Kick-off: sea-landing heavy-lift drone

Harbour authorities and survey crews want to fly out, set down on the sea, take soundings and fly home without a boat. We will build them a battery-powered multirotor drone that floats and takes off again. Plan for 24 a year.

Needs:
- Lift 10 kg of payload, however dense, besides its own camera and sonar, and stay afloat with it.
- Fly for half an hour without payload.
- Take off from water that passes at up to 0.4 m/s, and come upright from a 45° heel.
- IP67.
- With propellers turning, fit a 2.6 m circle on deck; stand no higher than 1.3 m. Four people carry it, so 65 kg at most without payload.
- Stand a level landing at twice its laden weight.
- After losing any one motor, motor controller or arm supply, stay controllable with payload until it can land.
- All propellers can be stopped at the craft and from a distance.
- The camera looks level ahead and straight down, and can be turned aside.
- A damaged arm or leg is exchanged ashore with hand tools.

Given equipment:
- Our 44.4 V, 30 Ah packs: 67.7 x 193.4 mm, 235.6 mm high, 6.6 kg, with a lifting handle on top. Bad samples measure 70 x 196 mm. They are charged on board, without opening the hull, within four hours.
- The echo sounder, 80 x 120 x 45 mm, and its 200 kHz transducer with an M24 stem, which must hang well under the surface.

Cost: EUR 45,000 to build, with no more than EUR 30,000 of tooling for the whole product. We are a small machining and sheet-metal shop with a nylon printer. We have no laminating room, and we can print nothing longer than half a metre.

# The design

## What the sea and the payload ask

My mass budget is 51.5 kg with batteries, camera and sonar. Summed piece by piece in aluminium, with cables, it comes nearer 57 kg, so I size lift and flotation for 57 kg, and for 67 kg with payload. That is 657 N, or 110 N from each of six lifting points.

The hardest case is a lost lifting point. The opposite one must then idle to keep the craft level, and four carry everything: 657 / 4 = 164 N each. I ask for 200 N.

## Six arms, two propellers on each

Six single propellers could grow to 807 mm inside the 2.6 m circle, with 90 mm between discs, and would hover on about the same power with half the motors. But when one fails and its opposite idles, the two left on one side turn one way and the two on the other side turn the other way. Yaw and tilt toward the lost arm can then no longer be commanded apart. Twelve single propellers on twelve arms avoid this, at the price of twelve sealed joints in the hull.

So each of six pods carries two propellers that turn opposite ways and cancel their own torque. The rotor axes stand on an 800 mm radius, which also puts neighbours 800 mm apart. Propellers of 710 mm leave 90 mm between discs and sweep a 2,310 mm circle.

## Floating with the lower propellers under water

The waterline comes out about 27 mm above the arms' plane, so the lower propellers start submerged. Lifting them clear takes some 120 mm more hull: 0.188 m² x 0.12 m is 23 litres, and a hull half as deep again. I accept wet propellers instead.

Under water the controllers hold the motors to their rated torque, because a lower blade bends up toward its arm. The gap is 93 - 17.5 = 75.5 mm. I estimate 69 mm of bending at 0.5 m/s, which is close and must be tested; if a blade touches, the pods must grow taller.

The sonar case hangs low as a keel. Its lower room floods through two 45 mm ports, so that it cannot lift the keel. A bulkhead keeps the sounder above it dry. The legs follow from the case: with the arms 880 mm over the deck, the transducer clears it by about 190 mm.

## Hull and lid without laminating

A composite shell would be lighter, but we cannot make one, and bought ones cost more than formed ones. The hull is vacuum formed from PC-ABS, with 1.5° of draft on its upper walls. The lid is printed PA12, painted to seal it. The deck is too long for the printer, so it is two halves joined by a bonded tongue and groove. A separate hatch gives access to the packs. Closed-cell foam, squeezed from 2.5 to 1.6 mm against stops, seals both joints under 34 and 28 screws.

A formed wall strays too much to locate arms and legs. The loads therefore stay in an inner frame of two laser-cut 6061 plates 54 mm apart, with milled arm sockets and turned leg blocks between them. Sealant beds the upper plate and the sockets to the hull.

## Arms and legs that come off

The arms are 34.9 x 1.6 mm 6061 tube. Bought carbon tube would save mass, but it costs more and drives corrosion in aluminium fittings in salt water. The worst section is the cross hole in a side arm's root: 200 N x 0.656 m = 131 N m over 1,106 mm³ is 119 MPa, about half of yield, even if the collar round it carried nothing. Fatigue at the hole's edge is still to be worked out. Each arm's collar slides into its socket on an O-ring and is held by four screws and a cross bolt.

The legs are 25.4 x 2.1 mm tube, 31° from upright. Standing laden, each takes 164 N. Across the leg that is 85 N on 891 mm, so 75 N m over 828 mm³, or 91 MPa. Twice the weight gives 182 MPa, against a yield of about 240. One sealed screw releases a leg.

## Dry pods and direct drive

Flooded motors would need no seals, but salt would reach bearings, magnets and controllers. Each pod is closed by two turned cans on a milled core, with O-rings at the seams and an FKM lip seal on each chromed shaft.

The motors are bought as frameless sets, 120 rpm/V. Full thrust needs 4,500 rpm, so 37.5 V of the 44.4 V, and 4.2 N m against a peak of 5.5. Hover needs 1.9 N m, and 2.25 with payload, against 2.75 rated. With a pod out, 4.2 x 164 / 200 = 3.4 N m is above the rating, so the pilot must land promptly. How long the motors bear it must be measured before release. The inner 6901 bearing is held both ways, because lift pulls the upper shaft out of its motor and pushes the lower one in.

The blades are moulded in PPS-GF40, which takes up no water, over a steel eye that carries their pull. At 288 of each hand a year, two small moulds are justified.

## Three packs, and why not four

Three packs stand in a bay of 216 x 202 mm. Springy leaves in a printed sleeve centre them, and two padded bars hold them down. The leaves slant inward from the sleeve's walls: thick packs press them back by 2.9 mm, which would drive upright leaves into the lead clips 0.7 mm behind. They store 3 x 30 x 44.4 = 3,996 Wh, and hover takes 9.2 kW: 26 minutes. A fourth pack adds 6.6 kg, and power rises with mass to the power 1.5, to 10.8 kW. That gives 29.5 minutes: still short, and it would use most of the spare flotation.

## Power, stop and leads

Each arm has its own 150 A fuse, so a short in one pod leaves ten rotors running. One 8 AWG pair and two signal leads run inside each arm, potted at its root. A 500 A fuse and a solid-state switch feed the bus.

Two separate channels hold that switch on, and either is enough, so one broken lead does not drop the craft. A button on the hatch and a remote receiver each open both. Charging goes through a capped port in the hatch.

## Camera under the chin

Two bought gimbal motors, rated 0.06 N m, turn a 95 g camera in a clear dome. Even 10 mm out of balance it asks only 0.009 N m. Fixed stops protect the leads.

## Building and servicing

The hull gets its liner, camera and loose leg sockets. The finished frame is lowered in, the leg sockets are pushed up and bolted, and sealant is injected. Arms, legs, keel, deck, packs and hatch follow, and the propellers go on last. With the hatch off, packs lift out after four thumb screws and their plugs. Exchanging an arm means taking off the deck, which is slow.

## Check against the brief

- Payload 10 kg: to be tested on a thrust stand; 110 N of 200 N a pod.
- Half an hour: missed, 26 minutes to empty and less with a reserve. Larger propellers would help, but need taller pods to clear the arms under water, and the largest that fit the circle with the same 90 mm between discs, (2,600 - 2 x 90) / 3 = 807 mm, give at best 26 x 807 / 710 = 29.6 minutes to empty, with no reserve. Question to the buyer: will this flight time do, or may the circle grow?
- Circle 2.6 m: met, 2.31 m over the blades; the outer stop's boom will take up the rest. Height 1.3 m: met, 1.17 m to the antenna tips.
- Mass 65 kg: met, 51.5 kg budgeted and about 57 kg by the piece sum.
- Afloat with dense payload: to be tested. I estimate 9 kg in reserve, with the case's ports bunged and the deck seam awash. Without the case, such a payload must bring its own buoyancy.
- 45° heel: to be tested, estimated 52° at worst. The empty craft does not recover from a full capsize.
- Take-off at 0.4 m/s: to be tested. In faster water the upper rotors must raise the craft first.
- IP67: to be tested.
- Landing at twice the weight: to be tested, 182 MPa in the legs.
- Lost motor, controller or arm supply: to be tested, 164 N of 200 N.
- Stop remotely: met, by a receiver that opens both channels and so cuts all twelve motors; its range must be tested, afloat too. At the craft: missed while the propellers turn. The button lies inside the ring of rotors, so while they turn the remote is the safe way. A second stop that opens both channels must sit on a boom between two arms, at the edge of the 2.6 m circle. There it is 727 mm from the nearest rotor axes, so 727 - 355 = 372 mm from the blades, against 145 mm in line with an arm; whether that keeps a hand safe must still be checked.
- Camera: met, level to straight down, pan ±160°. The dome's clamp starts to cover the lens about 2° above level and hides half of it at 10°, and the hull hides part of the view abeam and aft.
- Arm and leg exchange: met, with screws and plugs; an arm also needs the deck off.
- Packs: met. Three bad samples side by side measure 210 x 196 mm, and the printed sleeve is 212.2 x 198.2 mm inside, which leaves 2.2 mm each way. A bay 2 mm smaller would leave 0.2 mm, and a print can stray by more. Charging: met, 90 Ah at 30 A is three hours, through the port, which leaves one of the four allowed for the tapering end of the charge.
- Sounder and transducer: met. The sounder's 80 x 120 mm pass the case's opening of 95 x 171 mm, with the transducer about 0.7 m under the waterline.
- Cost: not costed, so neither the EUR 45,000 to build nor the EUR 30,000 of tooling is shown to hold. Parts, labour, the hull's forming tool and the blade moulds must be priced before release. Formed hull, printed lid, laser-cut plates and stock tube serve it.

## A stop out of the blades' reach

The model that follows doesn't have the outer stop. Still to be worked out are the boom's hold on the frame, stiff enough to keep it out of the blades that pass 45 mm from its axis on each side, and its lead's sealed way into the hull. The stop holds up the release, because hands are at risk; so do the buyer's answer on flight time, the costing and the motors' endurance test.

design.py (build123d, millimetres) builds the pieces and their assembly, and ends with product, the parts list, where each made piece names the folder of its shop programs. Its other words: bodies: what moves as one, the first standing still; joins: how the copies of a body hold; joints: a tree, each at 0 in the pose drawn; stops: copies that meet at the end of a range; cables: drawn only; order: each copy with the way it comes from, and how far; show: about six seconds of the product at work; carries: the load of its use; yearly: how many are made in a year; spec: the ratings, loads, sizes and flows of such a product; drives: what moves each axis; tools: tool points with their payload; balances: it walks, flies, swims or balances. Part 1 of 4:

FILE: design.py
"""Vorasky a sea-going multirotor with twelve rotors in six coaxial pods. The nose points to -y."""

import functools
import math
from collections import defaultdict

from build123d import *


# Skeleton. All other heights count from the plane of the arms.
ARM_HEIGHT = 880
ROTOR_CIRCLE = 800
ARM_AZIMUTHS = (0, 60, 120, 180, 240, 300)
BLADE_ANGLES = {0: (93, 96), 60: (-30, -32), 120: (30, 32), 180: (93, 94), 240: (-29, -33), 300: (28, 27)}

# Threads, ISO metric coarse
PITCH = {2.5: 0.45, 3: 0.5, 4: 0.7, 5: 0.8, 6: 1}
CLEAR = {2.5: 2.9, 3: 3.4, 4: 4.5, 5: 5.5, 6: 6.6}
PRINT_PLAY = 0.4  # on a printed hole

# Gaskets: silicone is squeezed by 20%, closed-cell foam by 36%, as far as the stops round its screws allow
GASKET_T, FOAM_T, GASKET_SQUEEZED, STOP_D = 2, 2.5, 1.6, 8
COLLAR_O_RING_D, LEG_O_RING_D = 37, 25  # ISO 3601, inside
O_RING_CORD, O_RING_GROOVE, O_RING_LEAD_IN = 1.5, (2.15, 1.15), (0.8, 30)  # squeezed by 23%; groove: width, depth; lead-in: size, angle

FRAME_GAP = 54
PLATE_T, SHEET_T = 4.76, 3.04
FRAME_TOP, FRAME_BOTTOM = FRAME_GAP / 2 + PLATE_T, -FRAME_GAP / 2 - SHEET_T
PLATE_GAP, SOCKET_GAP = 2, 2.5  # to the hull, whose formed wall strays by 1.4 a side; sealant fills them
BAY_HALF, BAY_FRONT, BAY_REAR, BAY_R = 108, -65, 137, 6  # battery bay
BAY_Y, GUARD_T, GUARD_BOTTOM = (BAY_FRONT + BAY_REAR) / 2, 1.5, -80  # a sleeve keeps the packs off plates and leads
GUARD_LIP, GUARD_END = (3, 5), FRAME_BOTTOM - 4  # its funnel: width, height; its end walls stop under the frame
LEAF_W, LEAF_SLOT, LEAF_PLAY, LEAF_YS = 40, 1.2, 0.3, (-55, 55)  # springy leaves in its walls centre the packs, and give way to thick ones
LEAF_ROOT, LEAF_CREST, LEAF_TIP = 20, -18, -22  # heights; they slant in from the root, so thick packs press them back into the wall, not into the leads
RIB_YS, RIB_L, RIB_H, RIB_TAB, RIB_TAB_X = (-70, 142), 200, FRAME_GAP - 0.2, 24, 60
SIDE_WINDOW = (135, 78, 36, 54)  # x, y, width, length
BLOCK_D, BLOCK_BORE, DOWEL_L, DOWEL_DEPTH, DOWEL_SEAT = 38.1, 18, 8, 6, 2.98
CLIP_D, CLIP_W, CLIP_T, CLIP_PLAY, CLIP_REACH = 6, 10, 1.2, 0.2, 11  # P-clips; reach: from the lead to the screw
CLIP_X, CLIP_YS, RADIO_CLIP_X = BAY_HALF + 4.5, (-111, -33, 33, 111), -BAY_HALF - 8

HULL_WALL, DRAFT = 3, 1.5
SLOPE = math.tan(math.radians(DRAFT))
HULL_R, HULL_HALF, KNUCKLE_Z, HULL_FLOOR = 280, 181, -34, -215
HULL_ROWS = [  # z, radius, half width, corner radius
    (KNUCKLE_Z, HULL_R + KNUCKLE_Z * SLOPE, HULL_HALF + KNUCKLE_Z * SLOPE, 25), (-70, 272, 179, 28), (-110, 257, 177, 32),
    (-150, 236, 172, 36), (-185, 212, 159, 40), (HULL_FLOOR, 186, 136, 40)]
BILGE_R = 16
ARM_PAD = 277  # the flat seats of the four slanting arms
CHIN_W, CHIN_BACK, CHIN_TOP, CHIN_R, CHIN_DRAFT, CHIN_EDGE = 206, -70, -138, 12, 3, 7
TURRET_Y, TURRET_R, TURRET_Z = -170, 75, -151.5
LINER_T, LINER_PLAY, LINER_TOP, LINER_FRONT, LINER_NOTCH = 10, 0.05, -45, -130, (236, -52)
GLANDS, GLAND_HOLE = [(112, 0), (-112, 0)], 16.5  # M16 x 1.5
DRAIN, PROBE = (-20, 150), (20, 150)

DECK_Z = FRAME_TOP + GASKET_SQUEEZED
EAVES_Z, EAVES_R, EAVES_HALF = 37, 288, 186
CROWN_Z, CROWN_R, CROWN_HALF = 101, 125, 47
LID_WALL = 2.75  # measured upright
RIM_R, RIM_HALF = 260, 164.5  # inner edge of the deck's rim
DECK_SCREW_R, DECK_SCREW_X, DECK_SCREW_STEP, DECK_SCREW_PITCH, DECK_SCREW_Z = 268, 172, 8.6, 50, 38
DECK_HOLE, DECK_SEAT_D, LID_WASHER = 5, 11, (3.2, 9, 1.5)  # the print strays by 0.8 at its ends, and may lie 1 off under each sealing washer
SEAM_Z, SEAM_GAP = 64, 1.5  # hatch and deck each stray by 0.7 a side
SPLICE_T, TONGUE_ENDS, TONGUE_W, TONGUE_PLAY = 6, [(116, 53), (166, 39.5)], 3, 0.4  # flange, tongue and groove between the deck's halves
LEDGE_Z, LEDGE_T, LEDGE_W = 58, 8, 21
HATCH_SCREW_IN, HATCH_SCREW_FIRST, HATCH_SCREW_STEP, HATCH_SCREW_PITCH, HATCH_SCREW_Z = 11, 4.8, 5.8, 90, 66.5
HATCH_HOLE, HATCH_SEAT_D = 5.5, 11.5  # holes and inserts each stray by 0.6
INSERT_D, INSERT_L = 4, 5
HATCH_LAY = Rot(0, 45, 0) * Rot(0, 0, 90)  # it is printed across the diagonal of the powder bed
ANTENNAS, ANTENNA_Z, ANTENNA_PAD, ANTENNA_H, SMA_D = [(74, 20), (-74, 20)], 93.5, 13, 192, 6.35
ANTENNA_BOSS_D, ANTENNA_WELL, ANTENNA_WEB, SMA_STUD, SMA_GRIP = 20, 15, 4, 12.5, 4.5  # 6 of thread stand free under the nut
SMA_PLUG_L, SMA_PLUG_LEAD = 15, (12, 11.5)  # a right-angle plug; lead: reach, drop
PUCK, PUCK_D, PUCK_H = (0, 75), 56, 20
BUTTON, BAROMETER, VENT, PORT_Z, PORT_PAD, PORT_DRAIN = (-35, 165), (0, 169), (35, 165), 83, 8, 5
CHARGE_PORT, CHARGE_Z, CHARGE_CUP, CHARGE_D, CHARGE_STUD, CHARGE_FLANGE, CHARGE_NOSE = (-68, 160), 76, 29, 20, 22, 2, 7
RADIO, RADIO_SIZE, RADIO_PITCH = (-123, -104), (60, 70, 16), 82  # bedded on the upper plate in thermal paste
CHARGE_GUARD, CHARGE_GUARD_SIZE, CHARGE_GUARD_PITCH = (126, -104), (40, 60, 16), 72  # likewise
CHARGE_PLUG, CHARGE_PLUG_AT, CHARGE_PLUG_GRIP = (8, 16, 12), (-16, 9), 8  # high, wide, long; at: y and z on the guard
HATCH_SOCKET, HATCH_SOCKET_FLANGE, HATCH_SOCKET_NOSE, HATCH_PLUG_H, HATCH_PLUG_LEAD = (92, 162), 3, 9, 29, (14, 23)  # lead: reach, height
RECEIVER, RECEIVER_SIZE, RECEIVER_PITCH = (-92, 170), (26, 40, 12), 50  # of the remote stop
LAMP_X, LAMP_FRAME, LAMP_SIZE, LAMP_LEAD_Y = 147, (36, 300, 4), (21, 170, 5), 70

ARM_D, ARM_BORE, TUBE_WALL = 34.925, 35.1, 1.6
CABLE_WAY = 30
SOCKET_BORE, SOCKET_PLAY, SOCKET_HOLE, COLLAR_SCREW_HOLE = 40, 0.04, 42, 5.5  # the collar's spigot, and the hull's holes
SOCKET_L, SOCKET_W, SOCKET_DEPTH, SOCKET_CHANNEL = 51, 50, 48, (3, 27, 8)  # channel: depth, width, radius
SOCKET_FLANGE, SOCKET_SEAL_AT = (62, 3), 4  # the sealant's land: width, thickness; the O-ring's depth in the bore
SOCKET_FACE = HULL_WALL + SOCKET_GAP  # behind the outer skin
SOCKET_THREAD, COLLAR_THREAD = 8.2, 8.5  # depths
SOCKET_SCREW_XS, SOCKET_BOLT_X, SQUARE = (-20, -44), -32, 19  # SQUARE: half the pitch of the collar's screws
COLLAR_FLANGE_D, COLLAR_FLANGE_T, COLLAR_D, COLLAR_L, COLLAR_RING_D, COLLAR_RING_L = 62, 5, 41, 22, 46, 5
COLLAR_GAP = 2.5  # the flange stands clear of the hull, and the spigot bottoms in its socket
COLLAR_END, COLLAR_SEAL_Z, COLLAR_BOLT_Z = (z - SOCKET_FACE - COLLAR_GAP for z in (-SOCKET_DEPTH, -SOCKET_SEAL_AT, SOCKET_BOLT_X))
POTTING_L, POTTING_AT = 20, 10
LEG_D, LEG_WALL, LEG_BORE = 25.4, 2.1, 25.55
LEG_X, LEG_Y, LEG_AZIMUTH, LEG_TILT = 150, 160, 52, 31  # where a leg's axis meets the lower plate, and its way
LEG_HEAD_D, LEG_HEAD_END, LEG_NECK, LEG_BLANK_TOP = 43, 14, 26, 15  # along the leg
SLEEVE_D, SLEEVE_HOLE, SLEEVE_END, LEG_START = 33.3, 37, 95, 35
SLEEVE_BEAD, LEG_SEAL_AT = (44, 3), SLEEVE_END - 4  # the sealant's bead inside the hull: diameter, thickness; the O-ring in the sleeve's mouth
LEG_PILOT, LEG_PILOT_HOLE, LEG_HANG = (16, 5, 2.5), 16.2, 6  # pilot: diameter, height, lead-in; hang: how far the loose socket slides out
LEG_BOLTS, LEG_THREAD, LEG_DOWELS = [(14, 0), (-8, 11), (-8, -11)], 10, [(5, 13), (5, -13)]
LEG_SCREW_AT, LEG_SCREW_SEAT, LEG_SCREW_SPOT = 72, SLEEVE_D / 2 - 0.9, 10  # the screw that holds a leg in its socket
LEG_PLUG_D, LEG_PLUG_L, LEG_PLUG_HOLLOW, LEG_PLUG_THREAD = LEG_D - 2 * LEG_WALL - 0.1, 46, (16, 26), 13  # hollow: diameter, depth
LEG_PLUG_HEAD, LEG_PLUG_TAPER, LEG_HOLE_EDGE = 3, 1, 0.6  # the head and the hole's broken edge lead the leg through its O-ring
FOOT_D, FOOT_L, FOOT_SOLE, FOOT_R = 32, 32, 10, 10
FOOT_Z = FOOT_R * (1 - math.cos(math.radians(LEG_TILT))) + (FOOT_D / 2 - FOOT_R) * math.sin(math.radians(LEG_TILT))
LEG_END = (ARM_HEIGHT + FRAME_BOTTOM - FOOT_Z) / math.cos(math.radians(LEG_TILT))

# Pod: a core between two cans. Its x points to the arm; the lower motor is the upper one turned over.
POD_R, SEAM, CAN_TOP, CAN_WALL, CAN_SKIN = 48, 26, 70, 2, 1.7
LUGS, LUG_CIRCLE, LUG_W, LUG_FILLET, CORE_LUG_H, CAN_LUG_H = 8, 51.5, 7, 2.1, 8, 3.5
STUB_D, STUB_END, STUB_PAD, STUB_BLEND = 42, 76, 44, 13
SPINE_W, SPINE_STEP, SPINE_Z, SPINE_FILLET, PIN_SCREW_X = 8, 55.5, 22.5, 3.3, 66
TUBE_END, LUG_THREAD, LEAD_IN = 46, 5.3, 0.5
REGISTER_D, CORE_BORE = 87.04, 86
SEAT_CIRCLE, SEAT_W, SEAT_FILLET, SEAT_ANGLES = 40, 9, 5, (60, 180, 300)
O_RING_D, O_RING_ROOM = 88, (91.6, O_RING_GROOVE[1])
SEAL_D, SEAL_W, SEAL_BOSS_D, SEAL_BOSS_Z = 22, 7, 28, 76  # DIN 3760
CEILING = CAN_TOP - CAN_WALL
CAN_RELIEF, SEAL_Z, SHAFT_HOLE = (32, CEILING - 1), CEILING + SEAL_W, 14

# Motor
BASE_Z, BASE_T, BASE_D, RIM_IN_R, STACK_Z = 20, 3, 86.98, 42, 30
BASE_SCREW, BASE_SCREW_CIRCLE, BASE_THREAD = 2.5, 39.5, 5.8  # the heads pass between stator and rim
STATOR_D, STATOR_BORE, STACK, SLOTS, END_TURNS = 74, 46, 25, 36, 3.5
POST_TOP, POST_SHOULDER_D, POST_POCKET, POST_BORE = 56, 49, (35, 6.35, 22), 21  # pocket: mean diameter, width, depth
ROTOR_D, YOKE_D, AIR_GAP, POLES = 82, 78, 0.4, 42
SHAFT_D, BEARING_D, BEARING_W, BEARING_Z = 12, 24, 6, 26  # 6901
BEARING_SEAT, SLIDING_SEAT = 23.99, 24.02  # the inner bearing locates the shaft, in an M7 seat; the outer one slides in a G7 seat
CIRCLIP_T, CIRCLIP_GROOVE = 1.2, (25.2, 1.3)  # DIN 472
WAVE_SIZE, WAVE_ROOM = (19.6, 23.7, 0.3), 1.5  # bore, outside, strip: presses on the sliding outer ring
SPACER_D, SPACER_BORE, SPACER_L = 15.875, 12.2, POST_TOP - BEARING_Z - 2 * BEARING_W
RETAINER_T, TAKE_UP = 2, 0.3  # the shaft's end stands back, so that its screw clamps the inner rings
SHAFT_END, SHAFT_TOP, SHAFT_COLLAR_D, FLANGE_D, FLANGE_Z, FLANGE_T = BEARING_Z + TAKE_UP, 93, 16, 25, POST_TOP + 1, 4
BELL_Z, BELL_T, BELL_BORE, BELL_SCREW_CIRCLE = FLANGE_Z + FLANGE_T, 3, 13, 9.5
RING_TOP, BELL_SPIGOT = 59, (2, 3)  # spigot: wall, length
BELL_WINDOW_D, BELL_WINDOW_CIRCLE = 20, 25
PILOT_D, PIN_Z, PIN_D, PIN_L = 10, 82, 3, 20
PIN_SEAT, PIN_ROOM, SHAFT_THREADS = 3.03, 3.1, {5: 10.5, 4: 6.6}  # the greased pin slides in its seat; thread: depth
LEAD_HOLES, LEAD_HOLE_D = [(-30, -9), (-30, 0), (-30, 9)], 5
ESC_SIZE, ESC_PITCH, ESC_EAR = (30, 54, 13), 64, 2

HUB_Z, HUB_D, HUB_DISC_TOP, HUB_RECESS_D, HUB_RECESS_Z = 72, 44, 82.5, 32, 79
BAR_L, BAR_W, BLADE_Z, BLADE_BOLT_X, ROOT_T, ROOT_W = 72, 24, 90.5, 25, 5, 24
EYE_W, EYE_T, EYE_TONGUE = 18, 1.9, 44  # a steel eye in each root takes the blade's pull, 2700 N at full speed
EYE_KEY_XS, EYE_KEY, EYE_PIN = (21, 29, 37), (4, 11), (13, 2.5)  # slots that the plastic fills; pin: place and diameter of the mould's second pin
EYE_PADS, EYE_PAD_D = [(-7, 0), (13, -6), (13, 6), (41.5, 0)], 2.5  # pins of both mould halves pinch the eye here, at mid-thickness
SHIM_SIZE, DISC_SIZE, DISC_FREE, DISC_ROOM = (10.06, 16, 1), (10.2, 20, 0.8), 1.35, 1  # a disc spring, DIN 2093 B, presses each root on the hub with 670 N
CLAMP_Z = BLADE_Z + ROOT_T + SHIM_SIZE[2] + DISC_ROOM
HUB_SCREW_D, CLAMP_THREAD, PIN_SLOT_L, PIN_SLOT_Z = 8, 6, PIN_L + 2.5, PIN_Z + PIN_D / 2 + 0.3  # the slot's ends keep the pin in
BUSH_D, BUSH_BORE, BUSH_HOLE, BUSH_L = 9.525, 5.1, 9.6, CLAMP_Z - BLADE_Z  # the eye turns on it, and it sets the spring's height
HUB_SCREW_Z, CLAMP_CIRCLE, HUB_HOLES, HUB_HOLE_D = 95.5, 10, [(x, y) for x in (-7, 7) for y in (-17, 17)], 4
NOSE = 0.6  # how far the leading edge is rounded
BLADE_ROWS = [  # from the bolt, leading edge, trailing edge, thickness, edge thickness, pitch angle, camber; the camber and the shank's swell over the eye stiffen it
    (ROOT_W / 2, ROOT_W / 2, -ROOT_W / 2, ROOT_T, ROOT_T, 0, 0), (20, 12.2, -13, 7, 4.4, 0, 0), (30, 13, -16, 7.2, 3.4, 0, 0), (44, 14.5, -24, 5.2, 4, 3, 0.3),
    (62, 17, -34, 4.5, 3.2, 9, 3.6), (85, 19, -38, 4.5, 2.2, 15.5, 4.2), (125, 19, -35, 4.5, 1.8, 15, 3.8), (175, 17, -30, 4.5, 1.3, 12, 2.8), (230, 14, -23, 4, 1.1, 11, 1.5),
    (285, 10, -17, 2.6, 1.1, 11, 0.4), (315, 5, -13, 1.8, 1.1, 10, 0), (330, -2, -9, 1.3, 1.1, 10, 0)]

# Batteries
KEEL_BOLTS, KEEL_D, KEEL_H = [(x, y) for x in (-45, 45) for y in (-36, 70)], 19.05, 14
KEEL_PILOT, KEEL_HOLE, KEEL_THREADS = (10.9, 12.5), 11, (12.3, 8.2)  # pilot: diameter, length; threads: lower, upper
TRAY_Z = HULL_FLOOR + HULL_WALL + KEEL_H
TRAY_TOP = TRAY_Z + SHEET_T
TRAY_HALF, TRAY_FRONT, TRAY_REAR, TRAY_WINDOWS, GROMMET_HOLE = 126, BAY_FRONT + 5, BAY_REAR - 5, (76, 64, 48), 12  # windows: pitches, size
TRAY_POSTS, TRAY_POST_D = [(x, y) for x in (-119, 119) for y in (-45, 122)], 11.112
TRAY_POST_L, TRAY_POST_THREAD = FRAME_BOTTOM - TRAY_TOP, 11
PAD_T, PACK_SIZE, PACK_XS = 4, (67.7, 193.4, 235.6), (-68, 0, 68)  # each pack may be 2.3 thicker and 2.6 longer than this; the sleeve then has 2.2 to spare
PACK_COVER, PACK_HANDLE, HANDLE_T = (24, 30, 20), (18, 100, 20), 4
PACK_Z = TRAY_TOP + PAD_T
HOLD_XS, HOLD_POST_H, HOLD_W = (-34, 34), 20, 12  # two bars hold the packs down, each over a gap between two
HOLD_PAD, HOLD_PAD_PITCH = (40, 36, 10), 150  # squeezed by 2.9, so a pack may be 1.5 higher or lower
HOLD_POSTS, HOLD_Z = [(x, y) for x in HOLD_XS for y in RIB_YS], FRAME_TOP + HOLD_POST_H

# Bus
BAR_T, BUS_BOLT, INSULATOR_D, INSULATOR_H, INSULATOR_STUD, INSULATOR_THREAD, CLINCH_HOLE = SHEET_T, 6, 18, 15, 11, 9, 6.4
MINUS_Z = -FRAME_GAP / 2 + INSULATOR_H
PLUS_Z = MINUS_Z + BAR_T + INSULATOR_H
BAR_TOP, PLUS_TOP = MINUS_Z + BAR_T, PLUS_Z + BAR_T
ARM_FUSE_YS, ARM_FUSE_X, ARM_FUSE_PITCH, ARM_FUSE_T, FUSE_POST_D = (-94, -116, -138), 13, 30, 0.8, 12  # MIDI fuses
RETURN_X, RETURN_STEP, LUG_T, LUG_REACH, LUG_TUBE = 29, 11, 1.7, 20, 7  # the return lugs lie between the fuses
BAR_EDGE, PLUS_HALF, MINUS_HALF = 7, 20, 36
BUS_POSTS, FUSE_Y, FUSE_PITCH, INLET_XS = [(0, y + RETURN_STEP) for y in ARM_FUSE_YS[1:]], -215, 50.8, (5, 45)
SWITCH_X, SWITCH_OUT_Y, SWITCH_SIZE, SWITCH_PITCH, SWITCH_THREAD = INLET_XS[0] - FUSE_PITCH, -170, (40, 66, 12), 28, 8
SWITCH_Y = (FUSE_Y + SWITCH_OUT_Y) / 2
PACK_SOCKET_XS, PACK_SOCKET_Y, PACK_TAB_PITCH, PACK_TAB = (13, 30, 47, 64), -176, 46, (12, 1.5)  # the fourth takes the charge; tab: width, thickness
PACK_PLUG, PACK_PIN_PITCH, PLUG_SOCKET_L, PLUG_L, BAR_GAP = (15, 33), 16, 27.5, 18, 26  # gap: between the packs' plus and minus
STANDBY_FUSE, STANDBY_FUSE_SIZE = (79, -178), (14, 30, 10)
BUS_WINDOW_Y, BUS_WINDOW, BUS_WINDOW_R = -158, 160, 25
COVER_Z, COVER_T, COVER_SCREWS, COVER_DRAINS = 17.5, 2, [(x, y) for x in (-86, 86) for y in (-100, -165)], [(x, -105) for x in (-73, 73)]

# Carrier board
BOARD_Y, BOARD_SIZE, STANDOFF_H = 198, (150, 96, 2), 15
BOARD_HOLES = [*((x, y) for x in (-68, 68) for y in (-41, 41)), (0, -28), (0, 28)]  # the middle two hold the flight controller stiffly
BOARD_Z = -FRAME_GAP / 2 + STANDOFF_H
AUTOPILOT_SIZE = (38, 38, 22)
MOTOR_PLUGS = [(side * 69, -27 + 8 * k) for side in (1, -1) for k in range(6)]
BOARD_PLUGS = {"switch A": (-53, -42), "switch B": (-35, -42), "sonar power": (-18, -42), "sonar data": (0, -42), "camera": (16, -42), "supply": (33, -42), "probe": (48, -42),
               "left lamp": (-57, 42), "remote stop A": (-44, 43), "remote stop B": (-29, 43), "radio": (-11, 42), "puck": (7, 42), "stop A": (22, 43), "stop B": (35, 43),
               "right lamp": (50, 42)}

# Camera dome
DOME_R, DOME_T, DOME_RING_D, DOME_RING_T, DOME_SCREWS, DOME_SCREW_CIRCLE = 67, 2, 196, PLATE_T, 16, 90
TURRET_HOLE_D, TURRET_SCREWS, TURRET_SCREW_CIRCLE, DOME_GASKET_W = 113, 6, 63, 11
DOME_RING_Z = TURRET_Z - DOME_RING_T
DOME_Z = DOME_RING_Z - GASKET_SQUEEZED  # the top of its flange

# Gimbal
MOUNT_R, MOUNT_FLANGE_R, MOUNT_T, PAN_Z = 56, 64, 3, -119
MOUNT_SCREWS, MOUNT_SCREW_CIRCLE, MOUNT_WINDOWS = 3, 60.5, (35, 24)  # windows: circle, diameter
GIMBAL_D, GIMBAL_H, GIMBAL_BORE, GIMBAL_PITCH, GIMBAL_PILOT, PILOT_HOLE = 35, 16, 6, 19, 9, 9.3
YOKE_T, YOKE_W, YOKE_X, TILT_Z = 1.9, 28, 42, -181
CAMERA_SIZE, CAMERA_PITCH = (40, 56, 40), 20
PAN_RANGE, TILT_RANGE = (-160, 160), (-30, 90)
FINGER_R, FINGER_W, PAN_STOP_R, PAN_STOP_H = 51, 6, 47.5, 19  # the yoke's finger meets a rib in the mount
TILT_STOP_R, TILT_STOP_D, HORN_R, HORN_W = 23, 3, 25.5, 6  # the cradle's horns meet a screw in the yoke

# Keel and sonar case
SADDLE_HALF, SADDLE_LIP_Z, SADDLE_FOOT, SADDLE_ARCH, SADDLE_Z = 142, -222, (94, -286), 78, -270
SADDLE_FRONT, SADDLE_WALL = -88, 2
SADDLE_REAR, SADDLE_MOUTH, GLAND_NOTCH = 186, (256, 150, 22), (90, 60, 12)  # mouth: width, length, y; notch: from x, width, radius
DRAIN_WELL = 32  # a socket reaches the drain plug through the saddle
GUSSET, GUSSET_T, GUSSET_SCREWS = [(103, -220), (140, -220), (103, -270)], 1.52, [(124, -228), (110, -246)]
BRACKET_T, BRACKET_R, BRACKET_L, BRACKET_BOTTOM, BRACKET_PLAY = 3.42, 6, 190, -388, 0.3
BRACKET_WINDOW, NOTCH_PLAY = (58, -347, 50, 56), 0.1  # y, z, length, height; the elbows stop in their notches when the bolt holes line up
CASE_W, CASE_L, CASE_WALL, CASE_R, CASE_TOP, CASE_BOTTOM = 127, 203.2, 1.6, 9.525, -283, -684
BRACKET_HALF = CASE_W / 2 + BRACKET_PLAY  # shims take up the play
CASE_LID_T, LID_CHAMFER, CAP_T, CAP_RIM, CAP_R, CAP_DEPTH, CAP_WALL, FLOOR_DEPTH, FLOOR_WALL = SHEET_T, 2.5, 4, 16, 8, 16, 7, 6, 3
CASE_PLAY = 0.6  # the adhesive takes up what the extruded tube strays
SPIGOT, FLOOR_R, FLOOR_CHAMFER, CASE_THREAD, LID_THREAD, LID_SCREW_IN = CASE_WALL + CASE_PLAY, 10, 2, 10, 5.8, 6
CAP_TOP = CASE_TOP - CASE_LID_T
CASE_MOUTH = CAP_TOP - CAP_T
CASE_BOLT_Z, CASE_BOLT_YS = -299, (-60, 60)
CORD_D, CORD_IN, CORD_R, CORD_GROOVE = 2.5, 11.5, 10, (3.175, 1.9)  # face seal under the lid; groove: width, depth
ELBOW_Z, ELBOW_D, ELBOW_L, ELBOW_LEAD = -393, 54, 41, 24
SONAR_SIZE, SONAR_SCREWS, TRANSDUCER_HOLE = (80, 120, 45), [(0, -45), (0, 45)], 24.5
SONAR_UNDER = CAP_TOP - SONAR_SIZE[2]
# A bulkhead under the elbows' nuts keeps the sonar dry. The room below it floods, so that it cannot lift the keel, and empties in 3 s at take-off.
BULKHEAD_TOP, BULKHEAD_H, BULKHEAD_T, BULKHEAD_WALL, BULKHEAD_RIB_YS, SMALL_GLAND_HOLE = ELBOW_Z - 13, 16, 3, 2, (-65, -22, 22, 65), 12.4
BULKHEAD_Z, BULKHEAD_PAD = BULKHEAD_TOP - BULKHEAD_H, (10, 6)  # pad: width, height
FLOOD_PORTS, FLOOD_PORT_D, AIR_PORT_D = [(0, -68), (0, 68)], 45, 25  # in the floor and the rear wall; they take stock expanding bungs
AIR_PORT_Z = BULKHEAD_Z - AIR_PORT_D / 2 - 2

LOW = (Align.CENTER, Align.CENTER, Align.MIN)
HIGH = (Align.CENTER, Align.CENTER, Align.MAX)


def polar(radius, angle):
    return radius * math.cos(math.radians(angle)), radius * math.sin(math.radians(angle))


def circle_of(radius, count, first=0):
    return [polar(radius, first + 360 * k / count) for k in range(count)]


def seat_of(azimuth):
    """How far out an arm leaves the hull."""
    return ARM_PAD if azimuth % 180 else HULL_HALF


def tube_length(azimuth):
    return ROTOR_CIRCLE - TUBE_END - (seat_of(azimuth) - SOCKET_FACE - SOCKET_DEPTH)


def on(frames, points):
    """The points (x, y) of each frame, in the plan."""
    return [tuple((frame * Pos(x, y)).position)[:2] for frame in frames for x, y in points]


def seam_size(inset=0):
    """Radius and half width of the lid at the hatch's seam."""
    share = (SEAM_Z - EAVES_Z) / (CROWN_Z - EAVES_Z)
    return EAVES_R + (CROWN_R - EAVES_R) * share - inset, EAVES_HALF + (CROWN_HALF - EAVES_HALF) * share - inset


SOCKET_FRAMES = [Rot(0, 0, a) * Pos(seat_of(a) - SOCKET_FACE, 0, 0) for a in ARM_AZIMUTHS]
LEG_FRAMES = [Pos(x * LEG_X, y * LEG_Y, FRAME_BOTTOM) * Rot(0, 0, turn) for x, y, turn in
              ((1, 1, LEG_AZIMUTH), (-1, 1, 180 - LEG_AZIMUTH), (-1, -1, 180 + LEG_AZIMUTH), (1, -1, -LEG_AZIMUTH))]
LEG_LEAN = Rot(0, -LEG_TILT, 0)  # a leg runs along its -z
SOCKET_SCREWS = [(x, y) for x in SOCKET_SCREW_XS for y in (-SQUARE, SQUARE)]
COLLAR_SCREWS = [(x, y) for x in (-SQUARE, SQUARE) for y in (-SQUARE, SQUARE)]
DECK_SCREWS = [polar(DECK_SCREW_R, end + k * DECK_SCREW_STEP) for end in (90, 270) for k in range(-4, 5)] + [
    (x, (k + 0.5) * DECK_SCREW_PITCH) for x in (-DECK_SCREW_X, DECK_SCREW_X) for k in range(-4, 4)]
HATCH_SCREWS = [polar(seam_size(HATCH_SCREW_IN)[0], end + way * (HATCH_SCREW_FIRST + k * HATCH_SCREW_STEP)) for end in (90, 270) for way in (-1, 1) for k in range(5)] + [
    (side * seam_size(HATCH_SCREW_IN)[1], (k + 0.5) * HATCH_SCREW_PITCH) for side in (-1, 1) for k in range(-2, 2)]
LID_SCREWS = [(side * (CASE_W / 2 - LID_SCREW_IN), 40 * k) for side in (-1, 1) for k in range(-2, 3)] + [(x, side * (CASE_L / 2 - LID_SCREW_IN)) for side in (-1, 1) for x in (-22, 22)]
BASE_SCREWS, BELL_SCREWS, BELL_WINDOWS = [polar(BASE_SCREW_CIRCLE, a) for a in SEAT_ANGLES], circle_of(BELL_SCREW_CIRCLE, 3), circle_of(BELL_WINDOW_CIRCLE, 6, 30)
BUS_FEET = [*BUS_POSTS, *((x, FUSE_Y) for x in INLET_XS)]
FUSE_TAPS, FUSE_POSTS, RETURN_TAPS = ([(side * x, y + step) for side in (1, -1) for y in ARM_FUSE_YS] for x, step in
                                      ((ARM_FUSE_X, 0), (ARM_FUSE_X + ARM_FUSE_PITCH, 0), (RETURN_X, RETURN_STEP)))
MINUS_TAPS, INLET_TAPS = ([(x, PACK_SOCKET_Y + side * PACK_TAB_PITCH / 2) for x in PACK_SOCKET_XS] for side in (1, -1))
SWITCH_SCREWS = [(SWITCH_X + side * SWITCH_PITCH / 2, SWITCH_Y) for side in (-1, 1)]
RECEIVER_SCREWS, RADIO_SCREWS, CHARGE_GUARD_SCREWS = ([(x, y + side * pitch / 2) for side in (-1, 1)] for (x, y), pitch in
                                                      ((RECEIVER, RECEIVER_PITCH), (RADIO, RADIO_PITCH), (CHARGE_GUARD, CHARGE_GUARD_PITCH)))
LOWER_CLIPS = [Rot(0, 0, a) * Pos(CLIP_X, y, -FRAME_GAP / 2) for a in (0, 180) for y in CLIP_YS]
UPPER_CLIPS = [Pos(RADIO_CLIP_X, y, FRAME_TOP) * Rot(0, 0, 180) for y in CLIP_YS[1:]]
LOWER_CLIP_SCREWS, UPPER_CLIP_SCREWS = (on(frames, [(CLIP_REACH, 0)]) for frames in (LOWER_CLIPS, UPPER_CLIPS))
UPPER_TAPS = {3: DECK_SCREWS + COVER_SCREWS + RECEIVER_SCREWS + RADIO_SCREWS + CHARGE_GUARD_SCREWS, 4: UPPER_CLIP_SCREWS}
STANDOFFS = [(x, BOARD_Y + y) for x, y in BOARD_HOLES]
GABLE = math.degrees(math.atan((CROWN_Z - EAVES_Z) / (EAVES_HALF - CROWN_HALF)))
LAMP_FRAMES = [Rot(0, 0, a) * Pos(LAMP_X, 0, EAVES_Z + (EAVES_HALF - LAMP_X) * math.tan(math.radians(GABLE))) * Rot(0, GABLE, 0) for a in (0, 180)]


def hole(d, depth):
    """Drills down from the current locations."""
    Cylinder(d / 2, depth, align=HIGH, mode=Mode.SUBTRACT)


def tapped(d, depth):
    """A blind thread, with its core hole 1.5 pitches deeper."""
    hole(d, depth)
    hole(d - PITCH[d], depth + 1.5 * PITCH[d])


def mouth(d, size=LEAD_IN, angle=45):
    """The lead-in chamfer of a bore."""
    Cone(d / 2, d / 2 + size, size / math.tan(math.radians(angle)), align=HIGH, mode=Mode.SUBTRACT)


def turned(profile):
    """The solid that a half section (radius, z) sweeps about z."""
    with BuildPart() as solid:
        with BuildSketch(Plane.XZ):
            Polygon(*profile, align=None)
        revolve(axis=Axis.Z)
    return solid.part


def sheet(outline, thickness):
    with BuildPart() as blank:
        extrude(outline, amount=thickness, dir=(0, 0, 1))
    return blank.part


def tube(d, wall, length):
    with BuildPart() as stock:
        Cylinder(d / 2, length, align=LOW)
        Cylinder(d / 2 - wall, length, align=LOW, mode=Mode.SUBTRACT)
    return stock.part


def barrel(radius, half, corner=0, z=0):
    """A circle cut flat at both sides: the plan of hull and lid."""
    with BuildSketch(Plane.XY.offset(z)) as plan:
        Circle(radius)
        Rectangle(2 * half, 3 * radius, mode=Mode.INTERSECT)
        if corner:
            fillet([v for v in plan.vertices() if abs(v.Y) > 1], corner)
    return plan.sketch


def ring(outer_d, inner_d, *rows):
    """A flat ring with rows of holes, each (places, diameter)."""
    with BuildSketch() as face:
        Circle(outer_d / 2)
        Circle(inner_d / 2, mode=Mode.SUBTRACT)
        for places, d in rows:
            with Locations(*places):
                Circle(d / 2, mode=Mode.SUBTRACT)
    return face.sketch


# Hull and lid


@functools.cache
def bowl(inset, top=FRAME_TOP):
    """The hull without its chin, inset from the outer skin."""
    sections = []
    for k, (z, radius, half, corner) in enumerate(HULL_ROWS):
        above, below = HULL_ROWS[max(k - 1, 0)], HULL_ROWS[min(k + 1, len(HULL_ROWS) - 1)]
        steep = [math.hypot(1, (above[i] - below[i]) / (above[0] - below[0]) * (k > 0)) for i in (1, 2)]
        sections.append(barrel(radius - inset * steep[0], half - inset * steep[1], corner - inset, z))
    with BuildPart() as solid:
        loft(sections)
        if inset:
            split(bisect_by=Plane.XY.offset(HULL_FLOOR + inset))
        fillet(solid.edges().group_by(Axis.Z)[0], BILGE_R - inset)
        loft([sections[0], barrel(HULL_R + top * SLOPE - inset, HULL_HALF + top * SLOPE - inset, HULL_ROWS[0][3] - inset, top)])
        for azimuth in ARM_AZIMUTHS:
            if seat_of(azimuth) == ARM_PAD:
                split(bisect_by=Plane(Rot(0, 0, azimuth) * Pos(ARM_PAD - inset, 0, 0) * Rot(0, DRAFT - 90, 0)))
    return solid.part


def hull_form(inset, top=FRAME_TOP):
    """The bowl with the recess under its chin, and the turret that carries the dome."""
    with BuildPart() as chin:
        with BuildSketch(Plane.XY.offset(CHIN_TOP + inset)):
            with Locations((0, CHIN_BACK + inset)):
                Rectangle(CHIN_W + 2 * inset, 300, align=(Align.CENTER, Align.MAX))
        extrude(amount=-150, taper=-CHIN_DRAFT)
        fillet(chin.edges(), CHIN_R + inset)
    with BuildPart() as turret:
        with BuildSketch(Plane.XY.offset(TURRET_Z + inset)):
            with Locations((0, TURRET_Y)):
                Circle(TURRET_R - inset)
        extrude(amount=80, taper=-CHIN_DRAFT)
        fillet(turret.edges().group_by(Axis.Z)[0], CHIN_EDGE - inset)
    skins = bowl(inset, top).shell(), chin.part.shell()
    with BuildPart() as solid:
        add(bowl(inset, top))
        add(chin.part, mode=Mode.SUBTRACT)
        fillet([e for e in solid.edges(Select.LAST) if all(skin.distance_to(e @ 0.5) < 0.01 for skin in skins)], CHIN_EDGE - inset)
        add(turret.part)
    return solid.part


def hull_holes():
    """Each hole as (place, diameter, depth); it is drilled along the place's -z, in one jig that stands for the frame."""
    walls = [Rot(0, 0, a) * Pos(seat_of(a) + 2, 0, 0) * Rot(0, 90, 0) for a in ARM_AZIMUTHS]
    floor, turret = Pos(0, 0, HULL_FLOOR) * Rot(0, 180, 0), Pos(0, TURRET_Y, TURRET_Z) * Rot(0, 180, 0)
    return [*((wall, SOCKET_HOLE, 8) for wall in walls),
            *((wall * Pos(*p), COLLAR_SCREW_HOLE, 8) for wall in walls for p in COLLAR_SCREWS),
            *((leg * LEG_LEAN * Pos(0, 0, -130) * Rot(0, 180, 0), SLEEVE_HOLE, 125) for leg in LEG_FRAMES),
            *((Pos(*p) * floor, KEEL_HOLE, 6) for p in KEEL_BOLTS),
            *((Pos(*p) * floor, GLAND_HOLE, 6) for p in GLANDS),
            (Pos(*DRAIN) * floor, 12.2, 6),
            *((turret * Pos(*p), CLEAR[4], 6) for p in circle_of(TURRET_SCREW_CIRCLE, TURRET_SCREWS))]


def make_hull():
    with BuildPart() as holes:
        for place, d, depth in hull_holes():
            with Locations(place):
                Cylinder(d / 2, depth, align=HIGH)
    with BuildPart() as hull:
        add(hull_form(0))
        add(hull_form(HULL_WALL), mode=Mode.SUBTRACT)
        add(holes.part, mode=Mode.SUBTRACT)
        with Locations((0, TURRET_Y, TURRET_Z + HULL_WALL + 1)):
            hole(TURRET_HOLE_D, HULL_WALL + 2)
    return hull.part


def liner_plan():
    """What the liner covers, seen from above: it spares the chin, the rear legs and the floor's fittings."""
    with BuildSketch(Plane.XY.offset(HULL_FLOOR - 10)) as plan:
        with Locations((0, LINER_FRONT)):
            Rectangle(3 * HULL_HALF, 2 * HULL_R, align=(Align.CENTER, Align.MIN))
        with Locations((0, LINER_NOTCH[1])):
            Rectangle(LINER_NOTCH[0], HULL_R, align=(Align.CENTER, Align.MAX), mode=Mode.SUBTRACT)
        with Locations(*on(LEG_FRAMES[:2], [(30, 0)])):
            Circle(52, mode=Mode.SUBTRACT)
        with Locations(*KEEL_BOLTS):
            Circle(KEEL_D / 2 + 1, mode=Mode.SUBTRACT)
        with Locations(*GLANDS):
            Circle(16, mode=Mode.SUBTRACT)
        with Locations((0, DRAIN[1])):
            SlotCenterToCenter(PROBE[0] - DRAIN[0], 30, mode=Mode.SUBTRACT)
    return plan.sketch


def make_liner():
    with BuildPart() as liner:
        add(bowl(HULL_WALL + LINER_PLAY))
        add(bowl(HULL_WALL + LINER_T), mode=Mode.SUBTRACT)
        extrude(liner_plan(), amount=LINER_TOP - HULL_FLOOR + 10, mode=Mode.INTERSECT)
    return liner.part


def lid_form(drop=0):
    """The lid as one solid, with its slopes lowered by drop."""
    with BuildPart() as lid:
        add(turned([(0, DECK_Z - drop), (EAVES_R, DECK_Z - drop), (EAVES_R, EAVES_Z - drop), (CROWN_R, CROWN_Z - drop), (0, CROWN_Z - drop)]))
        with BuildSketch(Plane.XZ):
            Polygon((-EAVES_HALF, 0), (EAVES_HALF, 0), (EAVES_HALF, EAVES_Z - drop), (CROWN_HALF, CROWN_Z - drop),
                    (-CROWN_HALF, CROWN_Z - drop), (-EAVES_HALF, EAVES_Z - drop), align=None)
        extrude(amount=EAVES_R + 1, both=True, mode=Mode.INTERSECT)
    return lid.part


def make_deck_half():  # parted amidships to fit the printer
    with BuildPart() as room:
        add(lid_form(LID_WALL))
        extrude(barrel(RIM_R, RIM_HALF, 10), amount=CROWN_Z, mode=Mode.INTERSECT)
        extrude(barrel(*seam_size(-4), z=LEDGE_Z - LEDGE_T), amount=CROWN_Z, mode=Mode.SUBTRACT)
        with BuildSketch(Plane.XZ):  # the flange that the halves are bonded by
            ledge = seam_size(LEDGE_W)[1]
            Polygon((ledge, LEDGE_Z - LEDGE_T), (RIM_HALF, DECK_Z + 1), (RIM_HALF, SEAM_Z), (ledge, SEAM_Z), align=None)
            mirror(about=Plane.YZ)
        extrude(amount=SPLICE_T, both=True, mode=Mode.SUBTRACT)
    with BuildPart() as deck:
        add(lid_form())
        add(room.part, mode=Mode.SUBTRACT)
        extrude(barrel(*seam_size(), z=LEDGE_Z), amount=CROWN_Z, mode=Mode.SUBTRACT)
        extrude(barrel(*seam_size(LEDGE_W)), amount=CROWN_Z, mode=Mode.SUBTRACT)
        split(bisect_by=Plane.XZ)
        for side, play, mode in ((1, 0, Mode.ADD), (-1, TONGUE_PLAY, Mode.SUBTRACT)):  # a tongue at one side, its groove at the other
            with BuildSketch(Plane.XZ):
                first, second = (Vector(side * x, z) for x, z in TONGUE_ENDS)
                SlotCenterPoint((first + second) / 2, second, TONGUE_W + play)
            extrude(amount=-side * (TONGUE_W + play), mode=mode)
        with Locations(*[(x, y, DECK_Z) for x, y in DECK_SCREWS if y < 0]):
            Cylinder(STOP_D / 2, GASKET_SQUEEZED, align=HIGH)
        with Locations(*[(x, y, DECK_SCREW_Z) for x, y in DECK_SCREWS if y < 0]):
            Cylinder(DECK_SEAT_D / 2, 20, align=LOW, mode=Mode.SUBTRACT)
            hole(DECK_HOLE, 10)
        with Locations(*[(x, y, LEDGE_Z) for x, y in HATCH_SCREWS if y < 0]):
            hole(INSERT_D, INSERT_L + 1)
        with Locations((LAMP_X, -LAMP_LEAD_Y, SEAM_Z), (-LAMP_X, -LAMP_LEAD_Y, SEAM_Z)):
            hole(6, 20)
    return deck.part


def make_hatch():
    with BuildPart() as room:
        add(lid_form(LID_WALL))
        extrude(barrel(*seam_size(LEDGE_W)), amount=CROWN_Z, mode=Mode.INTERSECT)
        with Locations((*CHARGE_PORT, CHARGE_Z - PORT_PAD)):  # the charge port's pad
            Cylinder(CHARGE_CUP / 2 + 2.5, CROWN_Z, align=LOW, mode=Mode.SUBTRACT)
    with BuildPart() as hatch:
        add(lid_form())
        extrude(barrel(*seam_size(SEAM_GAP), z=LEDGE_Z + GASKET_SQUEEZED), amount=CROWN_Z, mode=Mode.INTERSECT)
        add(room.part, mode=Mode.SUBTRACT)
        with Locations(*[(x, y, LEDGE_Z) for x, y in HATCH_SCREWS]):
            Cylinder(STOP_D / 2, GASKET_SQUEEZED, align=LOW)
        with Locations(*[(x, y, HATCH_SCREW_Z) for x, y in HATCH_SCREWS]):
            Cylinder(HATCH_SEAT_D / 2, 10, align=LOW, mode=Mode.SUBTRACT)
            hole(HATCH_HOLE, 10)
        with Locations(*[(x, y, ANTENNA_Z) for x, y in ANTENNAS]):
            Cylinder(ANTENNA_BOSS_D / 2, ANTENNA_PAD, align=HIGH)
            hole(SMA_D + PRINT_PLAY, ANTENNA_PAD)
            with Locations((0, 0, -ANTENNA_WEB)):
                hole(ANTENNA_WELL, ANTENNA_PAD)  # for nut and plug
        with Locations((*PUCK, CROWN_Z)):
            hole(12 + PRINT_PLAY, 10)
        for place, d in ((BUTTON, 16 + PRINT_PLAY), (BAROMETER, 12 + PRINT_PLAY), (VENT, 12 + PRINT_PLAY)):
            with Locations((*place, PORT_Z - PORT_PAD)):
                Cylinder(14, PORT_PAD + 4, align=LOW)
                Cylinder(d / 2, PORT_PAD, align=LOW, mode=Mode.SUBTRACT)
            with Locations((*place, PORT_Z)):
                Cylinder(11.5, 10, align=LOW, mode=Mode.SUBTRACT)
                Box(PORT_DRAIN, 20, 10, align=(Align.CENTER, Align.MIN, Align.MIN), mode=Mode.SUBTRACT)  # drains the cup
        with Locations((*CHARGE_PORT, CHARGE_Z)):  # a cup that is open down the slope
            Cylinder(CHARGE_CUP / 2, 20, align=LOW, mode=Mode.SUBTRACT)
            hole(CHARGE_D + PRINT_PLAY, PORT_PAD)
    with BuildPart() as laid:
        with Locations(HATCH_LAY):
            add(hatch.part)
    return laid.part


def make_lamp_frame():
    width, length, high = LAMP_FRAME
    with BuildPart() as frame:
        with BuildSketch():
            RectangleRounded(width, length, 5)
        extrude(amount=high)
        with BuildSketch(Plane.XY.offset(high)):
            RectangleRounded(width - 8, length - 30, 3)
        extrude(amount=-0.8, mode=Mode.SUBTRACT)
        with BuildSketch():
            RectangleRounded(LAMP_SIZE[0] + 0.6, LAMP_SIZE[1] + 0.6, 3)
        extrude(amount=high, mode=Mode.SUBTRACT)
    return frame.part


def band(outside, inside, screws):
    """A gasket that runs round hull or hatch."""
    with BuildSketch() as face:
        add(outside)
        add(inside, mode=Mode.SUBTRACT)
        with Locations(*screws):
            Circle((STOP_D + PRINT_PLAY) / 2, mode=Mode.SUBTRACT)
    return face.sketch


def make_deck_gasket():
    return sheet(band(barrel(HULL_R + 0.8, HULL_HALF + 0.8, HULL_ROWS[0][3]), barrel(RIM_R, RIM_HALF, 10), DECK_SCREWS), FOAM_T)


def make_hatch_gasket():
    return sheet(band(barrel(*seam_size(SEAM_GAP + 0.5), 1), barrel(*seam_size(LEDGE_W - 1), 1), HATCH_SCREWS), FOAM_T)


# Frame


def plate_outline(z):
    """It follows the hull at the height z of the plate's underside."""
    inset = HULL_WALL + PLATE_GAP - z * SLOPE
    with BuildSketch() as outline:
        add(barrel(HULL_R - inset, HULL_HALF - inset, HULL_ROWS[0][3] - HULL_WALL - PLATE_GAP))
        with Locations(*[Rot(0, 0, a) * Pos(ARM_PAD - inset, 0) for a in ARM_AZIMUTHS if seat_of(a) == ARM_PAD]):
            Rectangle(20, 120, align=(Align.MIN, Align.CENTER), mode=Mode.SUBTRACT)
    return outline.sketch


def bay_plan(inset, z=0):
    with BuildSketch(Plane.XY.offset(z)) as plan:
        with Locations((0, BAY_Y)):
            RectangleRounded(2 * (BAY_HALF - inset), BAY_REAR - BAY_FRONT - 2 * inset, BAY_R - inset)
    return plan.sketch


def frame_plate(z, window_sides):
    """What both plates share; the side windows lie ahead of the side arms (-1) or behind them (1)."""
    with BuildSketch() as plate:
        add(plate_outline(z))
        add(bay_plan(0), mode=Mode.SUBTRACT)
        with Locations(*[(x * SIDE_WINDOW[0], y * SIDE_WINDOW[1]) for x in (-1, 1) for y in window_sides]):
            RectangleRounded(*SIDE_WINDOW[2:], 12, mode=Mode.SUBTRACT)
        with Locations(*[(x, y) for x in (-RIB_TAB_X, RIB_TAB_X) for y in RIB_YS]):
            Rectangle(RIB_TAB + 0.3, SHEET_T + 0.3, mode=Mode.SUBTRACT)
        with Locations(*on(SOCKET_FRAMES, SOCKET_SCREWS)):
            Circle(CLEAR[4] / 2, mode=Mode.SUBTRACT)
        with Locations(*on(SOCKET_FRAMES, [(SOCKET_BOLT_X, 0)])):
            Circle(4.5, mode=Mode.SUBTRACT)
        with Locations(*on(LEG_FRAMES, LEG_BOLTS)):
            Circle(CLEAR[5] / 2, mode=Mode.SUBTRACT)
    return plate.sketch


def make_upper_plate():
    with BuildPart() as plate:
        with BuildSketch():
            add(frame_plate(FRAME_GAP / 2, [1]))
            with Locations((0, BUS_WINDOW_Y)):
                RectangleRounded(BUS_WINDOW, BUS_WINDOW, BUS_WINDOW_R, mode=Mode.SUBTRACT)
            with Locations((0, BOARD_Y)):  # the carrier board lifts out here
                RectangleRounded(BOARD_SIZE[0] + 3, BOARD_SIZE[1] + 3, 3, mode=Mode.SUBTRACT)
            for places, d in ((UPPER_TAPS[3], 3), (UPPER_TAPS[4], 4), (HOLD_POSTS, CLEAR[5]), ([HATCH_SOCKET], GLAND_HOLE)):
                with Locations(*places):
                    Circle(d / 2, mode=Mode.SUBTRACT)
        extrude(amount=PLATE_T)
    return plate.part

def make_lower_plate():
    with BuildPart() as plate:
        with BuildSketch():
            add(frame_plate(FRAME_BOTTOM, [-1, 1]))
            with Locations((-33, BOARD_Y - 5), (33, BOARD_Y - 5)):  # leads rise here to the carrier board
                RectangleRounded(50, 94, 3, mode=Mode.SUBTRACT)
            with Locations((0, -243)):  # drips leave here, ahead of the bus
                SlotOverall(130, 28, mode=Mode.SUBTRACT)
            for places, d in ((TRAY_POSTS + FUSE_POSTS, CLEAR[5]), (BUS_FEET, CLEAR[BUS_BOLT]), (SWITCH_SCREWS, CLEAR[4]), (STANDOFFS, CLEAR[3]),
                              (LOWER_CLIP_SCREWS, 4), (on(LEG_FRAMES, LEG_DOWELS), PIN_ROOM), (on(LEG_FRAMES, [(0, 0)]), LEG_PILOT_HOLE)):
                with Locations(*places):
                    Circle(d / 2, mode=Mode.SUBTRACT)
        extrude(amount=SHEET_T)
    return plate.part


def make_frame_rib():
    with BuildPart() as rib:
        with BuildSketch():
            Rectangle(RIB_L, RIB_H)
            with Locations(*[(x, (PLATE_T - SHEET_T) / 2) for x in (-RIB_TAB_X, RIB_TAB_X)]):
                Rectangle(RIB_TAB, RIB_H + PLATE_T + SHEET_T)
            with Locations(*[(x, RIB_H / 2) for x in HOLD_XS]):  # room for the screws of the hold-down posts
                RectangleRounded(12, 7, 2, mode=Mode.SUBTRACT)
            with GridLocations(48, 0, 4, 1):
                RectangleRounded(36, 32, 10, mode=Mode.SUBTRACT)
        extrude(amount=SHEET_T)
    return rib.part


def make_bay_guard():
    """A sleeve that hangs in both plates by its funnel."""
    (lip, high), inside = GUARD_LIP, PRINT_PLAY + GUARD_T
    walls = [((0, 180), BAY_HALF - inside, PACK_XS[-1] + PACK_SIZE[0] / 2, LEAF_YS), ((90, 270), BAY_REAR - BAY_Y - inside, PACK_SIZE[1] / 2, PACK_XS)]
    with BuildPart() as guard:
        extrude(bay_plan(PRINT_PLAY, GUARD_BOTTOM), amount=FRAME_TOP - GUARD_BOTTOM)
        extrude(bay_plan(-lip, FRAME_TOP), amount=high)
        extrude(bay_plan(inside, GUARD_BOTTOM), amount=FRAME_TOP - GUARD_BOTTOM, mode=Mode.SUBTRACT)
        loft([bay_plan(inside, FRAME_TOP), bay_plan(inside - lip, FRAME_TOP + high)], mode=Mode.SUBTRACT)
        with Locations((0, BAY_Y, GUARD_END)):
            Box(2 * (BAY_HALF - BAY_R - 10), 2 * HULL_R, -GUARD_BOTTOM, align=HIGH, mode=Mode.SUBTRACT)
        with Locations(*[(x, y, FRAME_TOP + high) for x, y in HOLD_POSTS]):
            hole(10.5, high)
        for turns, wall, pack, places in walls:
            leaves = [Pos(0, BAY_Y) * Rot(0, 0, a) * Pos(0, y) for a in turns for y in places]
            with Locations(*[leaf * Pos(wall, 0, LEAF_ROOT) for leaf in leaves]):
                Box(4 * GUARD_T, LEAF_W + 2 * LEAF_SLOT, LEAF_ROOT - LEAF_TIP + LEAF_SLOT, align=HIGH, mode=Mode.SUBTRACT)
            with BuildSketch(*[Plane(leaf * Plane.XZ.location) for leaf in leaves]):
                crest = pack + LEAF_PLAY
                Polygon((wall, LEAF_ROOT), (crest, LEAF_CREST), (crest, LEAF_TIP), (crest + GUARD_T, LEAF_TIP), (crest + GUARD_T, LEAF_CREST), (wall + GUARD_T, LEAF_ROOT), align=None)
            extrude(amount=LEAF_W / 2, both=True)
    return guard.part


def make_leg_block():
    """Stands between the plates over a leg, and hands the leg's moment to both. Two short dowels set it on the lower plate."""
    with BuildPart() as block:
        extrude(ring(BLOCK_D, BLOCK_BORE, (LEG_BOLTS, CLEAR[5])), amount=FRAME_GAP)
        with Locations(*[Pos(*p) * Rot(180, 0, 0) for p in LEG_DOWELS]):
            hole(DOWEL_SEAT, DOWEL_DEPTH)
            hole(PIN_D - 0.2, DOWEL_DEPTH + 0.5)
            with Locations((0, 0, -DOWEL_DEPTH - 0.5)):  # the drill's point
                Cone(0, PIN_D / 2 - 0.1, 0.85, align=HIGH, mode=Mode.SUBTRACT)
    return block.part


def socket_section():
    depth, width, radius = SOCKET_CHANNEL
    with BuildSketch() as section:
        RectangleRounded(SOCKET_W, FRAME_GAP, 2)
        with GridLocations(SOCKET_W + 2 * (radius - depth), 0, 2, 1):
            SlotOverall(width, 2 * radius, rotation=90, mode=Mode.SUBTRACT)
    return section.sketch


def socket_flange():
    with BuildSketch() as flange:
        RectangleRounded(SOCKET_FLANGE[0], FRAME_GAP, 2)
    return flange.sketch


def make_arm_socket():
    """Its x runs out along the arm. The flange at x = 0 is bedded on the hull, and the collar's O-ring seals in the bore."""
    with BuildPart() as socket:
        extrude(Plane.YZ * socket_section(), amount=SOCKET_L, dir=(-1, 0, 0))
        extrude(Plane.YZ * socket_flange(), amount=SOCKET_FLANGE[1], dir=(-1, 0, 0))
        with Locations(Rot(0, 90, 0)):
            hole(SOCKET_BORE, SOCKET_DEPTH)
            mouth(SOCKET_BORE, *O_RING_LEAD_IN)
            hole(CABLE_WAY, SOCKET_L)
            with Locations(*COLLAR_SCREWS):
                tapped(4, COLLAR_THREAD)
        for side in (0, 180):
            with Locations(*[Rot(side, 0, 0) * Pos(x, y, FRAME_GAP / 2) for x, y in SOCKET_SCREWS]):
                tapped(4, SOCKET_THREAD)
        with Locations((SOCKET_BOLT_X, 0, FRAME_GAP / 2)):
            hole(CLEAR[4], FRAME_GAP / 2)
            hole(4, FRAME_GAP)
    return socket.part


def make_frame_bedding():
    """Sealant between frame and hull, injected once the frame is bolted down: a bead round the upper plate, and a pad round waxed plugs at each socket."""
    with BuildPart() as bedding:
        with BuildSketch(Plane.XY.offset(FRAME_GAP / 2)):
            Circle(HULL_R + 10)
            add(plate_outline(FRAME_GAP / 2), mode=Mode.SUBTRACT)
        extrude(amount=PLATE_T)
        with BuildSketch(*[Plane(frame * Plane.YZ.location) for frame in SOCKET_FRAMES]):
            add(socket_flange())
            Circle(SOCKET_HOLE / 2, mode=Mode.SUBTRACT)
            with Locations(*COLLAR_SCREWS):
                Circle(COLLAR_SCREW_HOLE / 2, mode=Mode.SUBTRACT)
        extrude(amount=2 * SOCKET_GAP)
        add(bowl(HULL_WALL, FRAME_TOP + 1), mode=Mode.INTERSECT)
    return bedding.part


@functools.cache
def make_leg_bedding():
    """Sealant round the sleeve of the right rear or left front leg: it fills the hull's hole, and spreads into a bead inside."""
    axis = LEG_FRAMES[0] * LEG_LEAN * Pos(0, 0, -LEG_NECK) * Rot(180, 0, 0)
    with BuildPart() as bead:
        add(axis * tube(SLEEVE_BEAD[0], (SLEEVE_BEAD[0] - SLEEVE_D) / 2, SLEEVE_END))
        add(bowl(HULL_WALL), mode=Mode.INTERSECT)
    with BuildPart() as bedding:
        add(axis * tube(SLEEVE_HOLE, (SLEEVE_HOLE - SLEEVE_D) / 2, SLEEVE_END))
        add(bowl(0), mode=Mode.INTERSECT)
        add(bead.part)
        add(bowl(HULL_WALL + SLEEVE_BEAD[1]), mode=Mode.SUBTRACT)
    return bedding.part


def make_mirrored_leg_bedding():
    with BuildPart() as bedding:
        add(mirror(make_leg_bedding(), about=Plane.YZ, mode=Mode.PRIVATE))
    return bedding.part


# Arms and legs


def collar_profile():
    """The ring's side and the spigot's side, each from its end to the flange's rim, and the bore from the ring's end."""
    bore, ring_r, flange, spigot = ARM_BORE / 2, COLLAR_RING_D / 2, COLLAR_FLANGE_D / 2, (SOCKET_BORE - SOCKET_PLAY) / 2
    return ([(ring_r - 1, COLLAR_L), (ring_r, COLLAR_L - 1), (ring_r, COLLAR_FLANGE_T), (flange, COLLAR_FLANGE_T)],
            [(spigot - LEAD_IN, COLLAR_END), (spigot, COLLAR_END + LEAD_IN), (spigot, 0), (flange, 0)],
            [(bore + 0.7, COLLAR_L), (bore, COLLAR_L - 0.7), (bore, COLLAR_END)])


def make_arm_collar():
    """Bonded on the arm's root. Its spigot slides into the socket and seals there, whatever the hull's wall; five screws release the arm."""
    front, back, bore = collar_profile()
    with BuildPart() as collar:
        add(turned([*front, *back[::-1], *bore[::-1]]))
        with BuildSketch(Plane.XY.offset(COLLAR_FLANGE_T)):
            add(ring(COLLAR_FLANGE_D, COLLAR_D))
        extrude(amount=COLLAR_L - COLLAR_RING_L - COLLAR_FLANGE_T, mode=Mode.SUBTRACT)
        with BuildSketch(Plane.XY.offset(COLLAR_SEAL_Z)):  # the O-ring's groove
            add(ring(COLLAR_FLANGE_D, SOCKET_BORE - 2 * O_RING_GROOVE[1]))
        extrude(amount=O_RING_GROOVE[0] / 2, both=True, mode=Mode.SUBTRACT)
        with Locations(*[(x, y, COLLAR_FLANGE_T) for x, y in COLLAR_SCREWS]):
            hole(CLEAR[4], COLLAR_FLANGE_T)
        with Locations(Pos(SOCKET_BORE / 2, 0, COLLAR_BOLT_Z) * Rot(0, 90, 0)):
            hole(CLEAR[4], SOCKET_BORE)
    return collar.part


def tube_holes(length):
    """How far from the root an arm tube is drilled across."""
    return SOCKET_DEPTH + SOCKET_BOLT_X, length - (PIN_SCREW_X - TUBE_END)


def arm_tube(length):
    with BuildPart() as arm:
        add(tube(ARM_D, TUBE_WALL, length))
        with Locations(*[Pos(0, 0, z) * Rot(0, 90, 0) for z in tube_holes(length)]):
            Cylinder(CLEAR[4] / 2, 2 * ARM_D, mode=Mode.SUBTRACT)
    return arm.part


def make_arm_tube():
    return arm_tube(tube_length(60))


def make_side_arm_tube():
    return arm_tube(tube_length(0))


def leg_socket_profile():
    """Outside and bore, each from the mouth in."""
    head, sleeve, bore = LEG_HEAD_D / 2, SLEEVE_D / 2, LEG_BORE / 2
    return ([(sleeve - 1, -SLEEVE_END), (sleeve, 1 - SLEEVE_END), (sleeve, -LEG_NECK), (head, -LEG_HEAD_END), (head, LEG_BLANK_TOP)],
            [(bore + 0.7, -SLEEVE_END), (bore, 0.7 - SLEEVE_END), (bore, -LEG_START)])
